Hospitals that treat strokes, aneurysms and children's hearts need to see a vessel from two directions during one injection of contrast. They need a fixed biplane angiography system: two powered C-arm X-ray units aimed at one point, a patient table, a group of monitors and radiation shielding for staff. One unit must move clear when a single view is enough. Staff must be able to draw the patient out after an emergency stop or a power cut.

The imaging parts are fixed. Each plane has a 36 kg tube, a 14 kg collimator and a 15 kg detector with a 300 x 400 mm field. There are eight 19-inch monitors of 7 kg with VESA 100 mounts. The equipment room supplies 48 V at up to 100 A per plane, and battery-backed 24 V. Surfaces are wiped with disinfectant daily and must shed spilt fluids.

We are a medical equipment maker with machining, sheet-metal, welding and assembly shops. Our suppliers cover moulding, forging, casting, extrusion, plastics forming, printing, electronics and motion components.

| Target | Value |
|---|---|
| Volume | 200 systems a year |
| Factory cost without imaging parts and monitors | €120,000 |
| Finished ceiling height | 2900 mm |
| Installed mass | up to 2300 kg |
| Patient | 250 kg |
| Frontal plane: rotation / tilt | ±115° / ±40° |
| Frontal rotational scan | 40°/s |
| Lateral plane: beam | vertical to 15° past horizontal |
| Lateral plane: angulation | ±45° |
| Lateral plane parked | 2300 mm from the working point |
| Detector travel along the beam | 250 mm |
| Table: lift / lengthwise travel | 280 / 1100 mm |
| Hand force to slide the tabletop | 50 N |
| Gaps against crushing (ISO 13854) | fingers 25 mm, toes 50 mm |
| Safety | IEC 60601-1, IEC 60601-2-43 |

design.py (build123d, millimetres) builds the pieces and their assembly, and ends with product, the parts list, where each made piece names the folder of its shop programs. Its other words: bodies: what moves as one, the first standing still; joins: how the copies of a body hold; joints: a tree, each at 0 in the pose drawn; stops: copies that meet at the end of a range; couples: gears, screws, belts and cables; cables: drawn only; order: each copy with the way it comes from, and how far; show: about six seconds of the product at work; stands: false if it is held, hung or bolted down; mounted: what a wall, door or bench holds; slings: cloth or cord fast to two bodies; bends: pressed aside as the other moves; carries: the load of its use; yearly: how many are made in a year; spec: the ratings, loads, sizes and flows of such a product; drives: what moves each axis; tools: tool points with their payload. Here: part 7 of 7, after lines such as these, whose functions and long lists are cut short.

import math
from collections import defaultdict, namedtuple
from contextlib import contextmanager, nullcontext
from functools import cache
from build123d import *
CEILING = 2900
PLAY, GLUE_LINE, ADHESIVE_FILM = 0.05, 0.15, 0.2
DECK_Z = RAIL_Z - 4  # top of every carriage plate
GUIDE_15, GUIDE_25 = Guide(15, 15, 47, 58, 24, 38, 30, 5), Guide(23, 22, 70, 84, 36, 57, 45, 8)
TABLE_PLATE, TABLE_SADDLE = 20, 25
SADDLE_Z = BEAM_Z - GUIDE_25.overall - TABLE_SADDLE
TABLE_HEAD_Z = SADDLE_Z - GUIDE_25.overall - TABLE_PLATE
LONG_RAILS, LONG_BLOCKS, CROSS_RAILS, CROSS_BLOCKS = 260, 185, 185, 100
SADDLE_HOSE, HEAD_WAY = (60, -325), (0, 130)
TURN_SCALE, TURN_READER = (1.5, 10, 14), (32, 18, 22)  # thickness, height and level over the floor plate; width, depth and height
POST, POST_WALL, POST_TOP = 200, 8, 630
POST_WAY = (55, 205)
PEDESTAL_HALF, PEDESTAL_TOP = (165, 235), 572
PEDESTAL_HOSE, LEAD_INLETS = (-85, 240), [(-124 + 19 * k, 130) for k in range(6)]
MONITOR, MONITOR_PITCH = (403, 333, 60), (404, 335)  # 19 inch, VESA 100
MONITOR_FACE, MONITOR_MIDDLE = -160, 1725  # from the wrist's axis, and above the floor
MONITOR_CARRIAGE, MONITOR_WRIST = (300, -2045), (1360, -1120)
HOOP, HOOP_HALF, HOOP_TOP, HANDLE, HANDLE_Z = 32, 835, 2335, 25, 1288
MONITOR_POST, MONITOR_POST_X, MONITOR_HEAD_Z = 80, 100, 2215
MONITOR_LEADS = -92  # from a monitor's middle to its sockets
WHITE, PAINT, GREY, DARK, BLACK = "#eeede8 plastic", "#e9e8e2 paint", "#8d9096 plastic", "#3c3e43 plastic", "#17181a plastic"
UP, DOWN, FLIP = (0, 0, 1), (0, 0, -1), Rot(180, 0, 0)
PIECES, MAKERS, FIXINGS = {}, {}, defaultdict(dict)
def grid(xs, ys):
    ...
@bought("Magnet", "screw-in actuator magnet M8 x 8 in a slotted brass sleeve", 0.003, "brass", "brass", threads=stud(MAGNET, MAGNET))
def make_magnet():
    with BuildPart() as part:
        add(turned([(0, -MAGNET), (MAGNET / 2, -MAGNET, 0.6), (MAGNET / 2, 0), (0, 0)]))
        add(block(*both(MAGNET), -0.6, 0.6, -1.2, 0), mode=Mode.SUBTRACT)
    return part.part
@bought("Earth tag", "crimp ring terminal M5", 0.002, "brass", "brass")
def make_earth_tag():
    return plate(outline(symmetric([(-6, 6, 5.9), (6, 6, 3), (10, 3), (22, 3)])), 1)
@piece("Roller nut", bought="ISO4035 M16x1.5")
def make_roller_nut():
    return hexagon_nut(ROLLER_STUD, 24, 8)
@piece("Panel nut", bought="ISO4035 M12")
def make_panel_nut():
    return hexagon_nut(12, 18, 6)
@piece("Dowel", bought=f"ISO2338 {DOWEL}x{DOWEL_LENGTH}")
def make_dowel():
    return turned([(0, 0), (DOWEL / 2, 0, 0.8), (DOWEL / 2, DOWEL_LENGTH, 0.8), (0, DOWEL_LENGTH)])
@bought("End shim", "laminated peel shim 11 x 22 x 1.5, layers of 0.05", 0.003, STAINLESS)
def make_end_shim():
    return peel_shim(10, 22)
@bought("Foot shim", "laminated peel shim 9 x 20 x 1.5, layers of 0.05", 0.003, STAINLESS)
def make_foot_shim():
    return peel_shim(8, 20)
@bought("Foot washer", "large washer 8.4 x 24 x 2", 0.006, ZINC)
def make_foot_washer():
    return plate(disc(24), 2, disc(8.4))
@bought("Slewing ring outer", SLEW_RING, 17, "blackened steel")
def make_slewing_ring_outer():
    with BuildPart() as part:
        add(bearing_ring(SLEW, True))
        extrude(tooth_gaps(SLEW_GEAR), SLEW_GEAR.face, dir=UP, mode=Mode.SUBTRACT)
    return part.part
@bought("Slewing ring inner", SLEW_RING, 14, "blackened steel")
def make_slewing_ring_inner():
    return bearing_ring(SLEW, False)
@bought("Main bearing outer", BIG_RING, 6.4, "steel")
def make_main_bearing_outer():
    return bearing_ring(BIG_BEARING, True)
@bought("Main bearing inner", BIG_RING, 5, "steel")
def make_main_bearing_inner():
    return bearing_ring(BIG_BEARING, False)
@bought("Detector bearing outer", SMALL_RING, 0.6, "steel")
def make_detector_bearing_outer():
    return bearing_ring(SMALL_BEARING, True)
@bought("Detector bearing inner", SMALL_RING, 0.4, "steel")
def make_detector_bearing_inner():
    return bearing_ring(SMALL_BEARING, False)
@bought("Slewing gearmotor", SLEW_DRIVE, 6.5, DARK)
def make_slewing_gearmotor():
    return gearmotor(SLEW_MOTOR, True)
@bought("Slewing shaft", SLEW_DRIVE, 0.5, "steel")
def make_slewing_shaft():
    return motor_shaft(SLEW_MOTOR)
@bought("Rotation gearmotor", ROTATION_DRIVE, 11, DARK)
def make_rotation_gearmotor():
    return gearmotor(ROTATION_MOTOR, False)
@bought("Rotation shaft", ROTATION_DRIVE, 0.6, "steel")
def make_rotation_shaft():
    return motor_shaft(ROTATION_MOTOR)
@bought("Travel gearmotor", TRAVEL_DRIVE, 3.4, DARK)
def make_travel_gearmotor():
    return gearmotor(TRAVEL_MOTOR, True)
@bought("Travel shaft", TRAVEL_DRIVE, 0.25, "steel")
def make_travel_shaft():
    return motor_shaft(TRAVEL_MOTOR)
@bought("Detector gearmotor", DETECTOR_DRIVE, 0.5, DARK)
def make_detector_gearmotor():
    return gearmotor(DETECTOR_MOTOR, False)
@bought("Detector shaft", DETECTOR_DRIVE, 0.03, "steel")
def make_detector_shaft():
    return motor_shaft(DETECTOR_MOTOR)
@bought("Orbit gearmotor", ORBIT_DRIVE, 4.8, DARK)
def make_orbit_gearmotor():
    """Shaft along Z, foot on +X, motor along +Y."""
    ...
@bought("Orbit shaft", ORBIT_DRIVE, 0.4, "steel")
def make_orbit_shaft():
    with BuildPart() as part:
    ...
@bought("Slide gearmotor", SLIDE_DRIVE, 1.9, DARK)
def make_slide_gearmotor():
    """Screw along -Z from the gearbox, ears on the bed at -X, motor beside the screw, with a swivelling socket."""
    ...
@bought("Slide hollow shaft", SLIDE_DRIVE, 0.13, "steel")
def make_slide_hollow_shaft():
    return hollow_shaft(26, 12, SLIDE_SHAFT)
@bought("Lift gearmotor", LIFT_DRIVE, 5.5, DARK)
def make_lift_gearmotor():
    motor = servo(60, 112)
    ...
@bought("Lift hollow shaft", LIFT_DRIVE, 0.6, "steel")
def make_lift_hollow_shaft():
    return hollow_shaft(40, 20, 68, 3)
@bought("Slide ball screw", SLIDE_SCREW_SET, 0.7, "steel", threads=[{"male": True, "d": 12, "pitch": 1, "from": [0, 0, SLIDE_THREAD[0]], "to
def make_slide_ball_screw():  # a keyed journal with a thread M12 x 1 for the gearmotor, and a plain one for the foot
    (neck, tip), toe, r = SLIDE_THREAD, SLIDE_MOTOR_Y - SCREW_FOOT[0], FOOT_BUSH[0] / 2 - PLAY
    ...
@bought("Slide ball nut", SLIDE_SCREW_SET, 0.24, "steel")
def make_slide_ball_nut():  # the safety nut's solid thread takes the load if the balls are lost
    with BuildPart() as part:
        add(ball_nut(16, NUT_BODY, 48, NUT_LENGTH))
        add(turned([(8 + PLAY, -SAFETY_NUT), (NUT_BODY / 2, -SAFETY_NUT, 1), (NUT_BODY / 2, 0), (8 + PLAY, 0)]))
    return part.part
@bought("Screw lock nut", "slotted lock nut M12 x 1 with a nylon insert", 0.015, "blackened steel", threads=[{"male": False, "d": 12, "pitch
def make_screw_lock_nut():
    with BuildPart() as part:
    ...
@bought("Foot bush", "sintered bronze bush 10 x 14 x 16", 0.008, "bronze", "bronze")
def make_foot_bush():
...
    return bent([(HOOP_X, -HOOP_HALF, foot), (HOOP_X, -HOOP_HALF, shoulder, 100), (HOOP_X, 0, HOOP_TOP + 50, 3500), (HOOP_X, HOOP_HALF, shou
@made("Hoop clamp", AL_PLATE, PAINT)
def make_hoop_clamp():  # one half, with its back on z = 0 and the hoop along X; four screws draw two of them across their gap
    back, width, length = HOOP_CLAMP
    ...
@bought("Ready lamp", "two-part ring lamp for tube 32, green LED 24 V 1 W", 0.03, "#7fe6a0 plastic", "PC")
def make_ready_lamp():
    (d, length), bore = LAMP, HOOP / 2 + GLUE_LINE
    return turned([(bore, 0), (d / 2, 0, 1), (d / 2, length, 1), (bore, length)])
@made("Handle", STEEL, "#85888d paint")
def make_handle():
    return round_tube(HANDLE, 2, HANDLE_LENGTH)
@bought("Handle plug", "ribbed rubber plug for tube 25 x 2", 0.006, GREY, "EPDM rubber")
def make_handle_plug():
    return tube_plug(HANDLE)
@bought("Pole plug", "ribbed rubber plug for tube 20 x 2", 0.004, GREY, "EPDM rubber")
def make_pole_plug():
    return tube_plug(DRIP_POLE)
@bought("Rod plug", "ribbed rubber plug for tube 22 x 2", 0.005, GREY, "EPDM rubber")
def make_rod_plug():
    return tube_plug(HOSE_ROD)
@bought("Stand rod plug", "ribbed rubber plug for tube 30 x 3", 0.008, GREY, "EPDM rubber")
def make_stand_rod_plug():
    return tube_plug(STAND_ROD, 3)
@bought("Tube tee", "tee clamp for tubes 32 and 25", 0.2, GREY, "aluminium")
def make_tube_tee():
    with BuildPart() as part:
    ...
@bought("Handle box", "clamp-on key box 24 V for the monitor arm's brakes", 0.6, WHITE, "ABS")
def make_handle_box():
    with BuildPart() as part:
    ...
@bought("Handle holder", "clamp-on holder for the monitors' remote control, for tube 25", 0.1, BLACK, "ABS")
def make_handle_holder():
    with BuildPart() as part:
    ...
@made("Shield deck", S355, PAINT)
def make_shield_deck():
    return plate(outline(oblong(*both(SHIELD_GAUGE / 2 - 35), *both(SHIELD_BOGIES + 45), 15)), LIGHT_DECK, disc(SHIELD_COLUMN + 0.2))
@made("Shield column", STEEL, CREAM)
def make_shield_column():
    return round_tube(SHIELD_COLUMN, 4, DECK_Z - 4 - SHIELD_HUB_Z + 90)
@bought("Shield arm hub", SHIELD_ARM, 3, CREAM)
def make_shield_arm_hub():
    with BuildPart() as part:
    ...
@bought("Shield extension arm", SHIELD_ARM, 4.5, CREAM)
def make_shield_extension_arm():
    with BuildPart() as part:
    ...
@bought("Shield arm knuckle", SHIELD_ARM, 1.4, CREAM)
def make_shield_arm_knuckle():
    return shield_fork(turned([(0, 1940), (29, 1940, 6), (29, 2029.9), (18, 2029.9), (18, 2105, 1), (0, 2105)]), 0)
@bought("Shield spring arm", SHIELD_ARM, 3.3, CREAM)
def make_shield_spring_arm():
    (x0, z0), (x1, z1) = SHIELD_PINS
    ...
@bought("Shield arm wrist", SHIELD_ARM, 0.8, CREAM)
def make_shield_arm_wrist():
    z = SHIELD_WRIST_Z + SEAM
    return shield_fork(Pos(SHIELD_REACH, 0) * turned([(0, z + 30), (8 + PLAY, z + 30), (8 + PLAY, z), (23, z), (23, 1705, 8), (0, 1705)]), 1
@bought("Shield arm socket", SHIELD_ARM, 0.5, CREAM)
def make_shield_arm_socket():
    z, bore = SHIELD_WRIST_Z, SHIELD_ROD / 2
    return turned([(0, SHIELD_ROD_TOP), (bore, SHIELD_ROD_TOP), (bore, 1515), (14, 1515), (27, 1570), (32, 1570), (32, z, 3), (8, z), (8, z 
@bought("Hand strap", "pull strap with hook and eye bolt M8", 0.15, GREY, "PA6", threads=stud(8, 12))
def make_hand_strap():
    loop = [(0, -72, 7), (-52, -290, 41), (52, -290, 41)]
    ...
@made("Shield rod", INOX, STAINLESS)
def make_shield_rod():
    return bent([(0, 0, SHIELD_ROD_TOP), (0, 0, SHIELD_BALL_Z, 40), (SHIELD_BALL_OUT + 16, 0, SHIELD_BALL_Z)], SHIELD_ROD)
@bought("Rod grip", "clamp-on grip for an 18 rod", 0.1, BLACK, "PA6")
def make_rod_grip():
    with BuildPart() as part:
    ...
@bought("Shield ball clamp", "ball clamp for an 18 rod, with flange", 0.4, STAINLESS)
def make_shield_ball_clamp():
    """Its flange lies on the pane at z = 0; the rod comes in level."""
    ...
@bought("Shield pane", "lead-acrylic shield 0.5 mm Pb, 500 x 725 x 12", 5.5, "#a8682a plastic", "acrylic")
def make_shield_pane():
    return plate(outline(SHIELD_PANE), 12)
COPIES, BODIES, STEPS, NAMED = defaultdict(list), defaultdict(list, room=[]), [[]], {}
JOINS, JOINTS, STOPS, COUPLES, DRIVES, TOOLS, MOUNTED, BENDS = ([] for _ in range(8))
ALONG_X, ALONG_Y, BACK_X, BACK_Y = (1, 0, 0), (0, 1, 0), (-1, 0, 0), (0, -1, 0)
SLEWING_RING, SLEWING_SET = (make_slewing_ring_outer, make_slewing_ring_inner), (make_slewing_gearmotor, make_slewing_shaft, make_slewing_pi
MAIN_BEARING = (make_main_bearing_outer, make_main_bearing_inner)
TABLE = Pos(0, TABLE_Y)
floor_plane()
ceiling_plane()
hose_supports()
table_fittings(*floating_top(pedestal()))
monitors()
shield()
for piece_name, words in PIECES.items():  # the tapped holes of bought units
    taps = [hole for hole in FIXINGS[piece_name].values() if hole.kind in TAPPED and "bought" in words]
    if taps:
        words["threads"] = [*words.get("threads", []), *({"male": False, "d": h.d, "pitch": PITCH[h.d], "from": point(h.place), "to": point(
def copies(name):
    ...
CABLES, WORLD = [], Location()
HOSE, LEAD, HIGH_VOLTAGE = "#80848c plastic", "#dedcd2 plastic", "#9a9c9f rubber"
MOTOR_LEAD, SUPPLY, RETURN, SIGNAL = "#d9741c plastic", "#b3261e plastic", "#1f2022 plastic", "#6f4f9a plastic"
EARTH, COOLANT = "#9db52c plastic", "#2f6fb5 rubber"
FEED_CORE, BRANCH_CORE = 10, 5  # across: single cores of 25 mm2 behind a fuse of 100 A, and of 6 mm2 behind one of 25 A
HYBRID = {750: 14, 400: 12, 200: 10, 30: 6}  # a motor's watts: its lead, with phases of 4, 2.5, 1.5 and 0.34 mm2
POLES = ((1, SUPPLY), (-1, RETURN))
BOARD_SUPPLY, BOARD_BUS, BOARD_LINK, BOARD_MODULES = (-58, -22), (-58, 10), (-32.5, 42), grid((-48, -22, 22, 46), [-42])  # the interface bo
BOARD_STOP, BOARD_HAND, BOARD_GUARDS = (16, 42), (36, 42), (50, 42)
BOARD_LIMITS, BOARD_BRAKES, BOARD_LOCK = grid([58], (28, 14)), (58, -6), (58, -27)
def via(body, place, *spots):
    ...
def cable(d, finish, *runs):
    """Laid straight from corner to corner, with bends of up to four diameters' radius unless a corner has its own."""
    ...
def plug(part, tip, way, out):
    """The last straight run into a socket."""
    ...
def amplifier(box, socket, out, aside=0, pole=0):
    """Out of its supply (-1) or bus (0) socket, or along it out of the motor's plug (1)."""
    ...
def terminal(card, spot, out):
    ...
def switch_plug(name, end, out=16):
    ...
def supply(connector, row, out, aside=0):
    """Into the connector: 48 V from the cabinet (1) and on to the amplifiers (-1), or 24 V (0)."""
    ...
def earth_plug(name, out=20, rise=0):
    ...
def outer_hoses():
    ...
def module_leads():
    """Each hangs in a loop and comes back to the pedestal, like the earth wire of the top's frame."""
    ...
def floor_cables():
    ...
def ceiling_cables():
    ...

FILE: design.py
def table_cables():
    (box,), card, connector, _ = NAMED["table electrics"]
    x, z, face = *POST_WAY, POST / 2

    def from_floor(dx, dz, side, out):
        return [*via("room", TABLE, (dx + 10 * side, dz, 0)), *via("pedestal", TABLE, (dx + 10 * side, dz, 120), (side * x + dx, 30, z + dz), (side * x + dx, face + out, z + dz))]

    def from_rear(dx, dz, out):
        return via("pedestal", TABLE, (dx - x, -face - 30, z + dz), (dx - x, face + out, z + dz))

    for pole, finish in POLES:
        cable(BRANCH_CORE, finish, from_floor(-4, 3 * pole - 1, -1, 72), supply(connector, 1, 42, 6 * pole))
        cable(BRANCH_CORE, finish, supply(connector, -1, 76, 6 * pole)[::-1], amplifier(box, -1, 48, 0, pole)[::-1])
    cable(4, SUPPLY, from_floor(1, 0, -1, 86), supply(connector, 0, 56, -6))
    cable(5, EARTH, from_floor(4, -6, -1, 30), earth_plug("table", 25, 10))
    cable(8, SIGNAL, from_floor(0, -6.3, 1, 50), terminal(card, BOARD_LINK, 42))
    cable(6, SUPPLY, supply(connector, 0, 58, 6)[::-1], via("pedestal", TABLE, (-8, 185, 260)), terminal(card, BOARD_SUPPLY, 70))
    cable(5, SIGNAL, amplifier(box, 0, 24), terminal(card, BOARD_BUS, 78))
    cable(HYBRID[400], MOTOR_LEAD, amplifier(box, 1, 48), via("pedestal", TABLE, (x, 190, 436), (x, 190, z + 4), (x, -face - 40, z + 4)), plug(NAMED["table lift"][0], (112.8, 0, 88), UP, 46))
    cable(4, SIGNAL, switch_plug("table switch", -1)[::-1], via("pedestal", TABLE, (110, -face - 14, 460), (110, -face - 14, 236), (x - 7, -face - 14, z), (x - 7, face + 34, z), (60, 145, 480)),
          terminal(card, BOARD_LIMITS[0], 38))
    tails = [via("pedestal", TABLE, (inlet, 10 - PEDESTAL_HALF[1], level), (inlet, -209, level), (inlet, -209, 180), (-72, -165, 198)) for inlet, level in LEAD_INLETS]
    for k, (tail, spot) in enumerate(zip((tails[0], *tails), (BOARD_STOP, *BOARD_MODULES, BOARD_HAND))):  # four cores of the first lead are the two stop loops
        cable(3, LEAD, tail, from_rear(3.2 * (k % 4) - 5, 3 + 3.2 * (k // 4), 34 + 3 * k), via("pedestal", TABLE, (3.2 * k - 20, 134 + 3 * k, 245), (3.2 * k - 20, 150, 410)), terminal(card, spot, 36 + 2 * k))

    brakes, earth, hose_mouth = terminal(card, BOARD_BRAKES, 24)[::-1], earth_plug("table", 40, 14)[::-1], (PEDESTAL_HOSE[0], 10 - PEDESTAL_HALF[1], PEDESTAL_HOSE[1])
    for lock, side in zip(NAMED["turn locks"], (1, -1)):  # their coils lie in parallel and their contacts in series
        cable(4, MOTOR_LEAD, terminal(card, BOARD_LOCK, 60)[::-1], via("pedestal", TABLE, (10 * side, 222, 400), (60 * side, 224, 100)), plug(lock, (0, 28, 18), ALONG_Y, 30))
    cable(4, SIGNAL, terminal(card, BOARD_BRAKES, 50)[::-1], via("pedestal", TABLE, (0, 222, 430)), plug(NAMED["turn encoder"], (0, TURN_READER[1], -12), ALONG_Y, 56))
    cable(4, MOTOR_LEAD, brakes, via("pedestal", TABLE, (5, 140, 260)), from_rear(7, 0, 30)[::-1], via("pedestal", TABLE, (-70, -190, 232), hose_mouth))
    cable(5, EARTH, earth, from_rear(3, -1, 20)[::-1], via("pedestal", TABLE, (-78, -190, 222), hose_mouth))
    cable(5, EARTH, earth, from_rear(0, -7, 20)[::-1], tails[-1][::-1])
    on_head, on_saddle = TABLE_HEAD_Z + TABLE_PLATE + 3, SADDLE_Z + TABLE_SADDLE + 3

    def slack(dx, dy):
        """A loop that rolls as the table lifts, and the way up through its head."""
        return [*via("pedestal", TABLE, (88 + dx, 150, 370), (88 + dx, 150, 235), (88 + dx, 200, 235)),
                *via("lift", TABLE, (88 + dx, 200, 560), (88 + dx, 200, 696), (dx, HEAD_WAY[1] + dy, 696), (dx, HEAD_WAY[1] + dy, on_head + 20))]

    cable(5, EARTH, earth, via("pedestal", TABLE, (30, 125, 370)), slack(0, -3), earth_plug("lift", 18, 8))
    cable(5, EARTH, via("saddle", TABLE, (*SADDLE_HOSE, SADDLE_Z + 12), (*SADDLE_HOSE, on_saddle + 14)), earth_plug("saddle", 25, 3))
    for dx, onward in ((-3, [(-3, CROSS_RAILS - GUIDE_25.block / 2, on_head + 14)]),
                       (3, [(45, 116, on_head), (148, 116, on_head), (148, -112, on_head), (60, -112, on_head), (40, -138, on_head + 4), (40, -165, on_head + 8), (25, -165, on_head + 8)])):
        cable(3, MOTOR_LEAD, brakes, slack(dx, 3), via("lift", TABLE, *onward))
    for side in (-1, 1):
        x, y = SADDLE_HOSE[0] + 10 * side, SADDLE_HOSE[1]
        cable(4, MOTOR_LEAD, via("saddle", TABLE, (x, y, SADDLE_Z + 12), (x, y, on_saddle + 8), (x, y + 60, on_saddle), (x, -205, on_saddle),
                                 (170 * side, -150, on_saddle), (170 * side, 0, on_saddle + 5), ((LONG_RAILS - GUIDE_25.block / 2) * side, 0, on_saddle + 5)))


def monitor_cables():
    (x, y), level, wrist = MONITOR_CARRIAGE, DECK_Z + 45, Pos(*MONITOR_WRIST)
    cable(18, BLACK, via("room", WORLD, (x - 200, y + 130, CEILING), (x - 200, y + 130, level), (x - 1150, y + 130, level)),
          via("monitor carriage", WORLD, (x - 1150, y, level), (x - MONITOR_SLEEVE, y, level), (x - MONITOR_SLEEVE, y, MONITOR_TRAY_FLOOR)))
    for side in (-1, 1):
        cable(5, EARTH, via("room", WORLD, (x - 186, y + 130 + 3 * side, CEILING), (x - 186, y + 130 + 3 * side, CEILING - 40)), earth_plug(f"monitor rail {side}", 36))
    cable(5, EARTH, via("monitor carriage", WORLD, (x - MONITOR_SLEEVE - 90, y - 12, level), (x - MONITOR_SLEEVE, y - 12, level - 20)), earth_plug("monitor deck", 30, 3))

    def down_the_post(dx, dy, z):
        top = MONITOR_HEAD_Z + LIGHT_DECK + 20
        return via("monitors", wrist, (52, dy, top), (MONITOR_POST_X + dx, dy, top), (MONITOR_POST_X + dx, dy, z))

    for k, screen in enumerate(NAMED["screens"]):
        _, y, z = (wrist.inverse() * screen.place).position + Vector(0, 0, MONITOR_LEADS)
        dx, side = 4 if abs(y) > MONITOR_PITCH[0] else -4, math.copysign(1, y)
        cable(6, LEAD, down_the_post(dx, side * (7 + 7 * (k // 4)), z), via("monitors", wrist, (MONITOR_POST_X + dx, side * 85, z), (MONITOR_BACK + 45, y, z), (MONITOR_BACK, y, z)))
    for side, (pole, finish) in grid((-1, 1), POLES):  # a lamp's feed and return
        y, row, (low, high) = side * HOOP_HALF + pole, MONITOR_MIDDLE + MONITOR_PITCH[1] / 2 + pole, LAMP_WAYS
        way = [(MONITOR_POST_X + pole, side * 85, row + MONITOR_LEADS + 5), (HOOP_X + 40, y - side * 120, row), (HOOP_X + 40, y, row), (HOOP_X + 40, y, low), (HOOP_X, y, low), (HOOP_X, y, high)]
        cable(1.5, finish, down_the_post(pole, 20 * side, way[0][2]), via("monitors", wrist, *way, (HOOP_X + HOOP / 2 + GLUE_LINE, y, high)))
    cable(4, SIGNAL, down_the_post(0, 0, HANDLE_Z), via("monitors", wrist, (HOOP_X + 33, 0, HANDLE_Z)))
    cable(5, EARTH, via("monitors", wrist, (45, -30, MONITOR_HEAD_Z + LIGHT_DECK + 18), (112, -18, MONITOR_HEAD_Z + LIGHT_DECK + 18)), earth_plug("monitor", 28, 6))


outer_hoses()
module_leads()
floor_cables()
ceiling_cables()
table_cables()
monitor_cables()


if __name__ == "__main__":
    assembly = Compound(children=[
        *copies("Magnet"),  # Magnet
        *copies("Earth tag"),  # Earth tag
        *copies("Roller nut"),  # Roller nut
        *copies("Panel nut"),  # Panel nut
        *copies("Dowel"),  # Dowel
        *copies("End shim"),  # End shim
        *copies("Foot shim"),  # Foot shim
        *copies("Foot washer"),  # Foot washer
        *copies("Slewing ring outer"),  # Slewing ring outer
        *copies("Slewing ring inner"),  # Slewing ring inner
        *copies("Main bearing outer"),  # Main bearing outer
        *copies("Main bearing inner"),  # Main bearing inner
        *copies("Detector bearing outer"),  # Detector bearing outer
        *copies("Detector bearing inner"),  # Detector bearing inner
        *copies("Slewing gearmotor"),  # Slewing gearmotor
        *copies("Slewing shaft"),  # Slewing shaft
        *copies("Rotation gearmotor"),  # Rotation gearmotor
        *copies("Rotation shaft"),  # Rotation shaft
        *copies("Travel gearmotor"),  # Travel gearmotor
        *copies("Travel shaft"),  # Travel shaft
        *copies("Detector gearmotor"),  # Detector gearmotor
        *copies("Detector shaft"),  # Detector shaft
        *copies("Orbit gearmotor"),  # Orbit gearmotor
        *copies("Orbit shaft"),  # Orbit shaft
        *copies("Slide gearmotor"),  # Slide gearmotor
        *copies("Slide hollow shaft"),  # Slide hollow shaft
        *copies("Lift gearmotor"),  # Lift gearmotor
        *copies("Lift hollow shaft"),  # Lift hollow shaft
        *copies("Slide ball screw"),  # Slide ball screw
        *copies("Slide ball nut"),  # Slide ball nut
        *copies("Screw lock nut"),  # Screw lock nut
        *copies("Foot bush"),  # Foot bush
        *copies("Floor slide buffer"),  # Floor slide buffer
        *copies("Ceiling slide buffer"),  # Ceiling slide buffer
        *copies("Lift ball screw"),  # Lift ball screw
        *copies("Lift ball nut"),  # Lift ball nut
        *copies("End washer"),  # End washer
        *copies("Slide rail"),  # Slide rail
        *copies("Slide block"),  # Slide block
        *copies("Lift rail"),  # Lift rail
        *copies("Lift block"),  # Lift block
        *copies("Cross float rail"),  # Cross float rail
        *copies("Cross float block"),  # Cross float block
        *copies("Cross float brake"),  # Cross float brake
        *copies("Long float rail"),  # Long float rail
        *copies("Long float block"),  # Long float block
        *copies("Long float brake"),  # Long float brake
        *copies("Track roller"),  # Track roller
        *copies("Orbit belt loop"),  # Orbit belt loop
        *copies("Travel belt loop"),  # Travel belt loop
        *copies("Idler"),  # Idler
        *copies("Floor belt"),  # Floor belt
        *copies("Ceiling belt"),  # Ceiling belt
        *copies("Orbit pulley"),  # Orbit pulley
        *copies("Travel belt"),  # Travel belt
        *copies("Travel pulley"),  # Travel pulley
        *copies("Slewing pinion"),  # Slewing pinion
        *copies("Rotation pinion"),  # Rotation pinion
        *copies("Detector pinion"),  # Detector pinion
        *copies("Rotation wheel"),  # Rotation wheel
        *copies("Detector wheel"),  # Detector wheel
        *copies("Stand floor plate"),  # Stand floor plate
        *copies("Swivel arm"),  # Swivel arm
        *copies("Column foot"),  # Column foot
        *copies("Column front"),  # Column front
        *copies("Column gusset"),  # Column gusset
        *copies("Stand panel"),  # Stand panel
        *copies("Stand gland plate"),  # Stand gland plate
        *copies("Harness clamp"),  # Harness clamp
        *copies("Hub cover"),  # Hub cover
        *copies("Lower tier"),  # Lower tier
        *copies("Upper tier front"),  # Upper tier front
        *copies("Upper tier rear"),  # Upper tier rear
        *copies("Stand front cover right"),  # Stand front cover right
        *copies("Stand front cover left"),  # Stand front cover left
        *copies("Stand rear cover"),  # Stand rear cover
        *copies("Floor C"),  # Floor C
        *copies("Ceiling C"),  # Ceiling C
        *copies("Floor inner raceway"),  # Floor inner raceway
        *copies("Floor outer raceway"),  # Floor outer raceway
        *copies("Floor side raceway"),  # Floor side raceway
        *copies("Ceiling inner raceway"),  # Ceiling inner raceway
        *copies("Ceiling outer raceway"),  # Ceiling outer raceway
        *copies("Floor raceway bed"),  # Floor raceway bed
        *copies("Ceiling inner raceway bed"),  # Ceiling inner raceway bed
        *copies("Ceiling outer raceway bed"),  # Ceiling outer raceway bed
        *copies("Belt jaw"),  # Belt jaw
        *copies("Belt clamp"),  # Belt clamp
        *copies("Track wiper"),  # Track wiper
        *copies("Idler plate"),  # Idler plate
        *copies("Floor cheek left"),  # Floor cheek left
        *copies("Floor cheek right"),  # Floor cheek right
        *copies("Ceiling cheek"),  # Ceiling cheek
        *copies("Floor yoke"),  # Floor yoke
        *copies("Ceiling yoke"),  # Ceiling yoke
        *copies("Floor drive bridge"),  # Floor drive bridge
        *copies("Ceiling drive bridge"),  # Ceiling drive bridge
        *copies("Hose bridge"),  # Hose bridge
        *copies("Hose gland"),  # Hose gland
        *copies("Small hose gland"),  # Small hose gland
        *copies("Housing cover left"),  # Housing cover left
        *copies("Housing cover right"),  # Housing cover right
        *copies("Housing band"),  # Housing band
        *copies("Mouth edge"),  # Mouth edge
        *copies("Hanger front cover"),  # Hanger front cover
        *copies("Hanger rear cover"),  # Hanger rear cover
        *copies("Hanger band"),  # Hanger band
        *copies("Hanger hose band"),  # Hanger hose band
        *copies("Floor end plate"),  # Floor end plate
        *copies("Ceiling end plate"),  # Ceiling end plate
        *copies("Floor tube web"),  # Floor tube web
        *copies("Ceiling tube web"),  # Ceiling tube web
        *copies("Floor detector web"),  # Floor detector web
        *copies("Ceiling detector web"),  # Ceiling detector web
        *copies("Lift gland plate"),  # Lift gland plate
        *copies("Tube saddle"),  # Tube saddle
        *copies("X-ray tube"),  # X-ray tube
        *copies("Collimator base"),  # Collimator base
        *copies("Collimator head"),  # Collimator head
        *copies("Dose chamber"),  # Dose chamber
        *copies("Collimator cover"),  # Collimator cover
        *copies("Floor tube cover"),  # Floor tube cover
        *copies("Floor tube tray"),  # Floor tube tray
        *copies("Ceiling tube cover"),  # Ceiling tube cover
        *copies("Ceiling tube tray"),  # Ceiling tube tray
        *copies("Elbow cap"),  # Elbow cap
        *copies("Slide bed"),  # Slide bed
        *copies("Slot seal"),  # Slot seal
        *copies("Block carrier"),  # Block carrier
        *copies("Slide back sheet"),  # Slide back sheet
        *copies("Screw foot"),  # Screw foot
        *copies("Slide plate"),  # Slide plate
        *copies("Slide head"),  # Slide head
        *copies("Slide gusset"),  # Slide gusset
        *copies("Nut bracket"),  # Nut bracket
        *copies("Lead guide"),  # Lead guide
        *copies("Slide cover right"),  # Slide cover right
        *copies("Slide cover left"),  # Slide cover left
        *copies("Floor lift cover right"),  # Floor lift cover right
        *copies("Floor lift cover left"),  # Floor lift cover left
        *copies("Lift cover step"),  # Lift cover step
        *copies("Ceiling lift cover front"),  # Ceiling lift cover front
        *copies("Ceiling lift cover rear"),  # Ceiling lift cover rear
        *copies("Detector carrier"),  # Detector carrier
        *copies("Detector bumper"),  # Detector bumper
        *copies("Guard mount"),  # Guard mount
        *copies("Guard plunger"),  # Guard plunger
        *copies("Detector back shell"),  # Detector back shell
        *copies("Detector front shell"),  # Detector front shell
        *copies("Flat detector"),  # Flat detector
        *copies("Grid frame"),  # Grid frame
        *copies("Scatter grid"),  # Scatter grid
        *copies("Key pad"),  # Key pad
        *copies("Grid latch"),  # Grid latch
        *copies("Interface board"),  # Interface board
        *copies("Module board"),  # Module board
        *copies("Servo amplifier"),  # Servo amplifier
        *copies("Fuse block"),  # Fuse block
        *copies("Supply connector"),  # Supply connector
        *copies("Limit switch"),  # Limit switch
        *copies("Proximity sensor"),  # Proximity sensor
        *copies("Wall sensor"),  # Wall sensor
        *copies("Nose sensor"),  # Nose sensor
        *copies("Arm sensor"),  # Arm sensor
        *copies("Ceiling rail"),  # Ceiling rail
        *copies("Cross rail"),  # Cross rail
        *copies("Ceiling rail raceway"),  # Ceiling rail raceway
        *copies("Cross rail raceway"),  # Cross rail raceway
        *copies("Rail end cap"),  # Rail end cap
        *copies("Rail pad"),  # Rail pad
        *copies("Bogie"),  # Bogie
        *copies("Drag brake"),  # Drag brake
        *copies("Carriage deck"),  # Carriage deck
        *copies("Hub plate"),  # Hub plate
        *copies("Neck"),  # Neck
        *copies("Carriage cover front"),  # Carriage cover front
        *copies("Carriage cover rear"),  # Carriage cover rear
        *copies("Carriage floor"),  # Carriage floor
        *copies("Carriage hatch"),  # Carriage hatch
        *copies("Hose inlet"),  # Hose inlet
        *copies("Hose elbow"),  # Hose elbow
        *copies("Inlet clip"),  # Inlet clip
        *copies("Elbow clip"),  # Elbow clip
        *copies("Outlet plate"),  # Outlet plate
        *copies("Ceiling outlet"),  # Ceiling outlet
        *copies("Hose rod"),  # Hose rod
        *copies("Stand hose rod"),  # Stand hose rod
        *copies("Rod foot"),  # Rod foot
        *copies("Swivel flange"),  # Swivel flange
        *copies("Swivel socket"),  # Swivel socket
        *copies("Hose ring"),  # Hose ring
        *copies("Table floor plate"),  # Table floor plate
        *copies("Turn stop"),  # Turn stop
        *copies("Stop pin"),  # Stop pin
        *copies("Bearing spacer"),  # Bearing spacer
        *copies("Post foot"),  # Post foot
        *copies("Post"),  # Post
        *copies("Turn lock"),  # Turn lock
        *copies("Lock bolt"),  # Lock bolt
        *copies("Turn scale"),  # Turn scale
        *copies("Turn encoder"),  # Turn encoder
        *copies("Rail seat"),  # Rail seat
        *copies("Lift leg right"),  # Lift leg right
        *copies("Lift leg left"),  # Lift leg left
        *copies("Lift bridge"),  # Lift bridge
        *copies("Table head"),  # Table head
        *copies("Saddle"),  # Saddle
        *copies("Cross float stop"),  # Cross float stop
        *copies("Long float stop"),  # Long float stop
        *copies("Pedestal cover left"),  # Pedestal cover left
        *copies("Pedestal cover right"),  # Pedestal cover right
        *copies("Bellows"),  # Bellows
        *copies("Bellows apron"),  # Bellows apron
        *copies("Top beam"),  # Top beam
        *copies("Top cross bar"),  # Top cross bar
        *copies("Foot board"),  # Foot board
        *copies("Tabletop"),  # Tabletop
        *copies("Mattress"),  # Mattress
        *copies("Head support"),  # Head support
        *copies("Side rail"),  # Side rail
        *copies("Foot rail"),  # Foot rail
        *copies("Cable rail"),  # Cable rail
        *copies("Cable rail arm"),  # Cable rail arm
        *copies("Rail stand-off"),  # Rail stand-off
        *copies("Foot post"),  # Foot post
        *copies("Rail clamp"),  # Rail clamp
        *copies("Rail buffer"),  # Rail buffer
        *copies("Carriage buffer"),  # Carriage buffer
        *copies("Track buffer"),  # Track buffer
        *copies("Rail lever"),  # Rail lever
        *copies("Float buffer"),  # Float buffer
        *copies("Clamp knob"),  # Clamp knob
        *copies("Pole holder"),  # Pole holder
        *copies("Drip pole"),  # Drip pole
        *copies("Pole collar"),  # Pole collar
        *copies("Drip hook"),  # Drip hook
        *copies("Stand module"),  # Stand module
        *copies("Stand module shelf"),  # Stand module shelf
        *copies("Collimator module"),  # Collimator module
        *copies("Collimator module shelf"),  # Collimator module shelf
        *copies("Screen module"),  # Screen module
        *copies("Screen module shelf"),  # Screen module shelf
        *copies("Float module"),  # Float module
        *copies("Float module shelf"),  # Float module shelf
        *copies("Joystick"),  # Joystick
        *copies("Small joystick"),  # Small joystick
        *copies("Mushroom handle"),  # Mushroom handle
        *copies("Stop button"),  # Stop button
        *copies("Pivot key"),  # Pivot key
        *copies("Touch screen"),  # Touch screen
        *copies("Hand switch"),  # Hand switch
        *copies("Skirt bar"),  # Skirt bar
        *copies("Skirt panel"),  # Skirt panel
        *copies("Skirt band"),  # Skirt band
        *copies("Skirt wing"),  # Skirt wing
        *copies("Skirt flap"),  # Skirt flap
        *copies("Skirt hanger"),  # Skirt hanger
        *copies("Flap bow"),  # Flap bow
        *copies("Monitor deck"),  # Monitor deck
        *copies("Monitor carriage cover left"),  # Monitor carriage cover left
        *copies("Monitor carriage cover right"),  # Monitor carriage cover right
        *copies("Monitor arm flange"),  # Monitor arm flange
        *copies("Monitor arm shoulder"),  # Monitor arm shoulder
        *copies("Monitor spring arm"),  # Monitor spring arm
        *copies("Monitor arm wrist"),  # Monitor arm wrist
        *copies("Monitor arm pin"),  # Monitor arm pin
        *copies("Monitor head plate"),  # Monitor head plate
        *copies("Monitor head cover"),  # Monitor head cover
        *copies("Monitor head tray right"),  # Monitor head tray right
        *copies("Monitor head tray left"),  # Monitor head tray left
        *copies("Monitor post"),  # Monitor post
        *copies("Monitor stub"),  # Monitor stub
        *copies("Handle stub"),  # Handle stub
        *copies("Monitor bar"),  # Monitor bar
        *copies("Monitor"),  # Monitor
        *copies("Screen glass"),  # Screen glass
        *copies("Hoop"),  # Hoop
        *copies("Hoop clamp"),  # Hoop clamp
        *copies("Ready lamp"),  # Ready lamp
        *copies("Handle"),  # Handle
        *copies("Handle plug"),  # Handle plug
        *copies("Pole plug"),  # Pole plug
        *copies("Rod plug"),  # Rod plug
        *copies("Stand rod plug"),  # Stand rod plug
        *copies("Tube tee"),  # Tube tee
        *copies("Handle box"),  # Handle box
        *copies("Handle holder"),  # Handle holder
        *copies("Shield deck"),  # Shield deck
        *copies("Shield column"),  # Shield column
        *copies("Shield arm hub"),  # Shield arm hub
        *copies("Shield extension arm"),  # Shield extension arm
        *copies("Shield arm knuckle"),  # Shield arm knuckle
        *copies("Shield spring arm"),  # Shield spring arm
        *copies("Shield arm wrist"),  # Shield arm wrist
        *copies("Shield arm socket"),  # Shield arm socket
        *copies("Hand strap"),  # Hand strap
        *copies("Shield rod"),  # Shield rod
        *copies("Rod grip"),  # Rod grip
        *copies("Shield ball clamp"),  # Shield ball clamp
        *copies("Shield pane"),  # Shield pane
        *copies("Cap screw M12x50"),  # Cap screw M12x50
        *copies("Cap screw M8x25"),  # Cap screw M8x25
        *copies("Set screw M6x12"),  # Set screw M6x12
        *copies("Cap screw M12x45"),  # Cap screw M12x45
        *copies("Spacer M5x19"),  # Spacer M5x19
        *copies("Button screw M5x10"),  # Button screw M5x10
        *copies("Spacer M5x67"),  # Spacer M5x67
        *copies("Spacer M5x211"),  # Spacer M5x211
        *copies("Cap screw M12x40"),  # Cap screw M12x40
        *copies("Cap screw M10x40"),  # Cap screw M10x40
        *copies("Cap screw M10x25"),  # Cap screw M10x25
        *copies("Set screw M6x8"),  # Set screw M6x8
        *copies("Button screw M5x12"),  # Button screw M5x12
        *copies("Cap screw M4x8"),  # Cap screw M4x8
        *copies("Spacer M3x8"),  # Spacer M3x8
        *copies("Cap screw M3x6"),  # Cap screw M3x6
        *copies("Cap screw M5x10"),  # Cap screw M5x10
        *copies("Grommet 76x70"),  # Grommet 76x70
        *copies("Spacer M6x77"),  # Spacer M6x77
        *copies("Button screw M6x12"),  # Button screw M6x12
        *copies("Countersunk screw M5x12"),  # Countersunk screw M5x12
        *copies("Spacer M5x75"),  # Spacer M5x75
        *copies("Spacer M5x122"),  # Spacer M5x122
        *copies("Spacer M5x9.5"),  # Spacer M5x9.5
        *copies("Button screw M5x8"),  # Button screw M5x8
        *copies("Cap screw M10x120"),  # Cap screw M10x120
        *copies("Cap screw M5x25"),  # Cap screw M5x25
        *copies("Spacer M3x90"),  # Spacer M3x90
        *copies("Cap screw M3x12"),  # Cap screw M3x12
        *copies("Cap screw M10x50"),  # Cap screw M10x50
        *copies("Cap screw M6x35"),  # Cap screw M6x35
        *copies("Countersunk screw M6x20"),  # Countersunk screw M6x20
        *copies("Cap screw M8x45"),  # Cap screw M8x45
        *copies("Button screw M6x20"),  # Button screw M6x20
        *copies("Grommet 56x52"),  # Grommet 56x52
        *copies("Spacer M5x22"),  # Spacer M5x22
        *copies("Spacer M5x10"),  # Spacer M5x10
        *copies("Spacer M5x29"),  # Spacer M5x29
        *copies("Button screw M10x35"),  # Button screw M10x35
        *copies("Cap screw M8x30"),  # Cap screw M8x30
        *copies("Cap screw M6x25"),  # Cap screw M6x25
        *copies("Button screw M4x16"),  # Button screw M4x16
        *copies("Spacer M5x139"),  # Spacer M5x139
        *copies("Button screw M4x10"),  # Button screw M4x10
        *copies("Spacer M3x78"),  # Spacer M3x78
        *copies("Spacer M5x92.5"),  # Spacer M5x92.5
        *copies("Cap screw M6x20"),  # Cap screw M6x20
        *copies("Cap screw M4x12"),  # Cap screw M4x12
        *copies("Countersunk screw M5x20"),  # Countersunk screw M5x20
        *copies("Spacer M5x36.5"),  # Spacer M5x36.5
        *copies("Cap screw M5x20"),  # Cap screw M5x20
        *copies("Cap screw M3x10"),  # Cap screw M3x10
        *copies("Set screw M4x6"),  # Set screw M4x6
        *copies("Spacer M5x51"),  # Spacer M5x51
        *copies("Cap screw M5x120"),  # Cap screw M5x120
        *copies("Button screw M3x10"),  # Button screw M3x10
        *copies("Spacer M6x39"),  # Spacer M6x39
        *copies("Spacer M5x26"),  # Spacer M5x26
        *copies("Spacer M5x70.5"),  # Spacer M5x70.5
        *copies("Countersunk screw M10x30"),  # Countersunk screw M10x30
        *copies("Countersunk screw M10x40"),  # Countersunk screw M10x40
        *copies("Button screw M6x25"),  # Button screw M6x25
        *copies("Spacer M3x12"),  # Spacer M3x12
        *copies("Cap screw M10x35"),  # Cap screw M10x35
        *copies("Spacer M10x83"),  # Spacer M10x83
        *copies("Spacer M5x83"),  # Spacer M5x83
        *copies("Spacer M5x68.5"),  # Spacer M5x68.5
        *copies("Cap screw M10x60"),  # Cap screw M10x60
        *copies("Spacer M3x45"),  # Spacer M3x45
        *copies("Spacer M5x31"),  # Spacer M5x31
        *copies("Spacer M5x37"),  # Spacer M5x37
        *copies("Button screw M5x16"),  # Button screw M5x16
        *copies("Spacer M3x54"),  # Spacer M3x54
        *copies("Spacer M5x62"),  # Spacer M5x62
        *copies("Grommet 90x80"),  # Grommet 90x80
        *copies("Grommet 90x70"),  # Grommet 90x70
        *copies("Cap screw M8x35"),  # Cap screw M8x35
        *copies("Cap screw M4x25"),  # Cap screw M4x25
        *copies("Cap screw M6x30"),  # Cap screw M6x30
        *copies("Button screw M10x20"),  # Button screw M10x20
        *copies("Grommet 25x21"),  # Grommet 25x21
        *copies("Spacer M3x21"),  # Spacer M3x21
        *copies("Countersunk screw M8x30"),  # Countersunk screw M8x30
        *copies("Spacer M5x15"),  # Spacer M5x15
        *copies("Grommet 12x9"),  # Grommet 12x9
        *copies("Countersunk screw M8x45"),  # Countersunk screw M8x45
        *copies("Countersunk screw M6x35"),  # Countersunk screw M6x35
        *copies("Countersunk screw M8x60"),  # Countersunk screw M8x60
        *copies("Countersunk screw M8x40"),  # Countersunk screw M8x40
        *copies("Countersunk screw M6x40"),  # Countersunk screw M6x40
        *copies("Countersunk screw M5x30"),  # Countersunk screw M5x30
        *copies("Spacer M4x41"),  # Spacer M4x41
        *copies("Button screw M4x8"),  # Button screw M4x8
        *copies("Button screw M5x20"),  # Button screw M5x20
        *copies("Grommet 52x45"),  # Grommet 52x45
        *copies("Cap screw M6x60"),  # Cap screw M6x60
        *copies("Cap screw M4x16"),  # Cap screw M4x16
        *copies("Countersunk screw M8x80"),  # Countersunk screw M8x80
        *copies("Set screw M8x12"),  # Set screw M8x12
    ])

product = {
    "name": "Biplane angiography system",
    "yearly": 200,

    "pieces": PIECES,
    "bodies": dict(BODIES),
    "joins": JOINS,
    "joints": JOINTS,
    "stops": STOPS,
    "couples": COUPLES,
    "drives": DRIVES,
    "tools": TOOLS,
    # The cabinets and coolers stand in the equipment room and are left out, with the foot switch. Through the ceiling outlets and the table's floor plate they give:
    #   48 V, through two contactors: a red and a black core to a supply connector, of 25 mm2 (130 A) behind 100 A for each stand and of 6 mm2 behind 25 A for the table;
    #     on a stand on to the fuse block, and from its 25 A fuses two cores of 6 mm2 to each servo amplifier. The floor stand takes 42 A with all motors at rated load,
    #     which is 2.5 W a metre in its feed, and 84 A at peak; its rotation takes 18 A and 36 A
    #   24 V, battery-backed, in a lead of its own through the same connector, for each interface board, fused on it with 4 A: switches, guards, sensors, 5 V logic,
    #     and on the table the modules, the turn encoder, the two turn locks and the float brakes
    #   a violet link of 14 cores to each interface board: CAN, the two stop loops, two enables with their read-back, the guard loop, the amplifiers' quick stop, and the exposure contact
    #   earth: green-yellow, to studs of their own on stand, housing, carriage, hanger, tubes, table post, lift, saddle, top frame, monitor rails, deck and head
    #   for each tube: two grey cables of 125 kV, the anode's drive, and two blue hoses whose water takes its heat to the cooler
    #   230 V, with a fuse and an earth core, and video for the monitors, and 24 V for their key box and two ready lamps, through the cable chain and the arm's cable way
    # Each gearmotor has an amplifier of its own and one orange hybrid lead for its phases, brake and encoder, with phases of 4 mm2 for the rotation's 18 A,
    #   2.5 mm2 for the 10 A of a 400 W motor and 1.5 mm2 for the 5 A of a 200 W one. The amplifiers give their heat to the steel that they lie on:
    #   stand panel: swivel, rotation, orbit, detector lift, detector turn; carriage: travel, angulation, orbit, detector lift, detector turn; post: table lift
    # Other violet leads: CAN, safe torque off and quick stop from each board to its amplifiers, limit switches, guards, key pads, dose chambers, and 24 V with data for each detector and collimator.
    # The orbits, the carriage and the table lift have a limit switch with a magnet for each end; the other drives keep their range by their absolute encoders.
    # The table's turn and both floats have absolute encoders on the CAN bus of its board, so the controller knows where the top is and closes the float brakes short of a C.
    # White leads: modules and hand switch, each to a plug of its own on the table's board. A module's board reads its joysticks, handle and keys and speaks CAN.
    # Stop: each button breaks both loops, which run through the table's link to the cabinet's safety relay. That opens the contactors and drops two force-guided relays
    #   on every board, each of which cuts one safe-torque-off channel of its amplifiers; all motor brakes close. A welded contact shows in the read-back and bars the restart.
    # Guards: detector front shells, bumpers, collimator covers, the safety edges in the housing's mouths, and the capacitive sensors in the walls of the collimator and tube covers
    #   and in both tube trays open the guard loop; the cabinet then holds every amplifier in quick stop, the table lift's too, and allows only a slow move away.
    #   Wherever the ceiling tube arm is less than 120 above the floor, its orbit runs at a third of its speed, and only while the joystick is held.
    # The mushroom handles release the four float brakes, and the pivot key the turn locks, through two separate outputs that neither a stop nor a power cut takes away,
    #   so the patient can always be drawn out. The table does not lift until the locks' contacts show both bolts home.
    "cables": CABLES,
    "bends": BENDS,
    "slings": [[NAMED["bellows"].name, "pedestal", "lift"]],
    "order": STEPS[0],
    "show": [
        {"move": {"table lift": 20, "long float": 520, "cross float": 20, "floor detector lift": -160, "ceiling detector lift": -150}, "seconds": 1},
        {"move": {"floor rotation": -22, "floor orbit": 20, "ceiling orbit": -20, "ceiling angulation": 12,
                  "floor detector turn": -45, "floor collimator turn": 45, "ceiling detector turn": 45, "ceiling collimator turn": -45}, "seconds": 1.5},
        {"move": {"floor rotation": 18, "floor orbit": -20, "ceiling orbit": 18, "ceiling angulation": 0,
                  "floor detector turn": 45, "floor collimator turn": -45, "ceiling detector turn": -45, "ceiling collimator turn": 45}, "seconds": 1.5},
        {"move": {"floor rotation": 0, "floor orbit": 0, "ceiling orbit": 0, "floor detector lift": 0, "ceiling detector lift": 0,
                  "floor detector turn": 0, "floor collimator turn": 0, "ceiling detector turn": 0, "ceiling collimator turn": 0}, "seconds": 1},
        {"move": {"carriage travel": -350, "stand swivel": 4, "monitor swing": -12, "shield swing": -15}, "seconds": 1},
    ],
    "carries": [{"on": [NAMED["tabletop"].name], "newtons": 2450}],
    "spec": {"grams": 2000000, "volts": 48, "mates": [["Monitor bar-1", "VESA 100"]]},  # the mass is an estimate: the two stands, table, monitor suspension and shield together
    "stands": False,
    "mounted": MOUNTED,
}
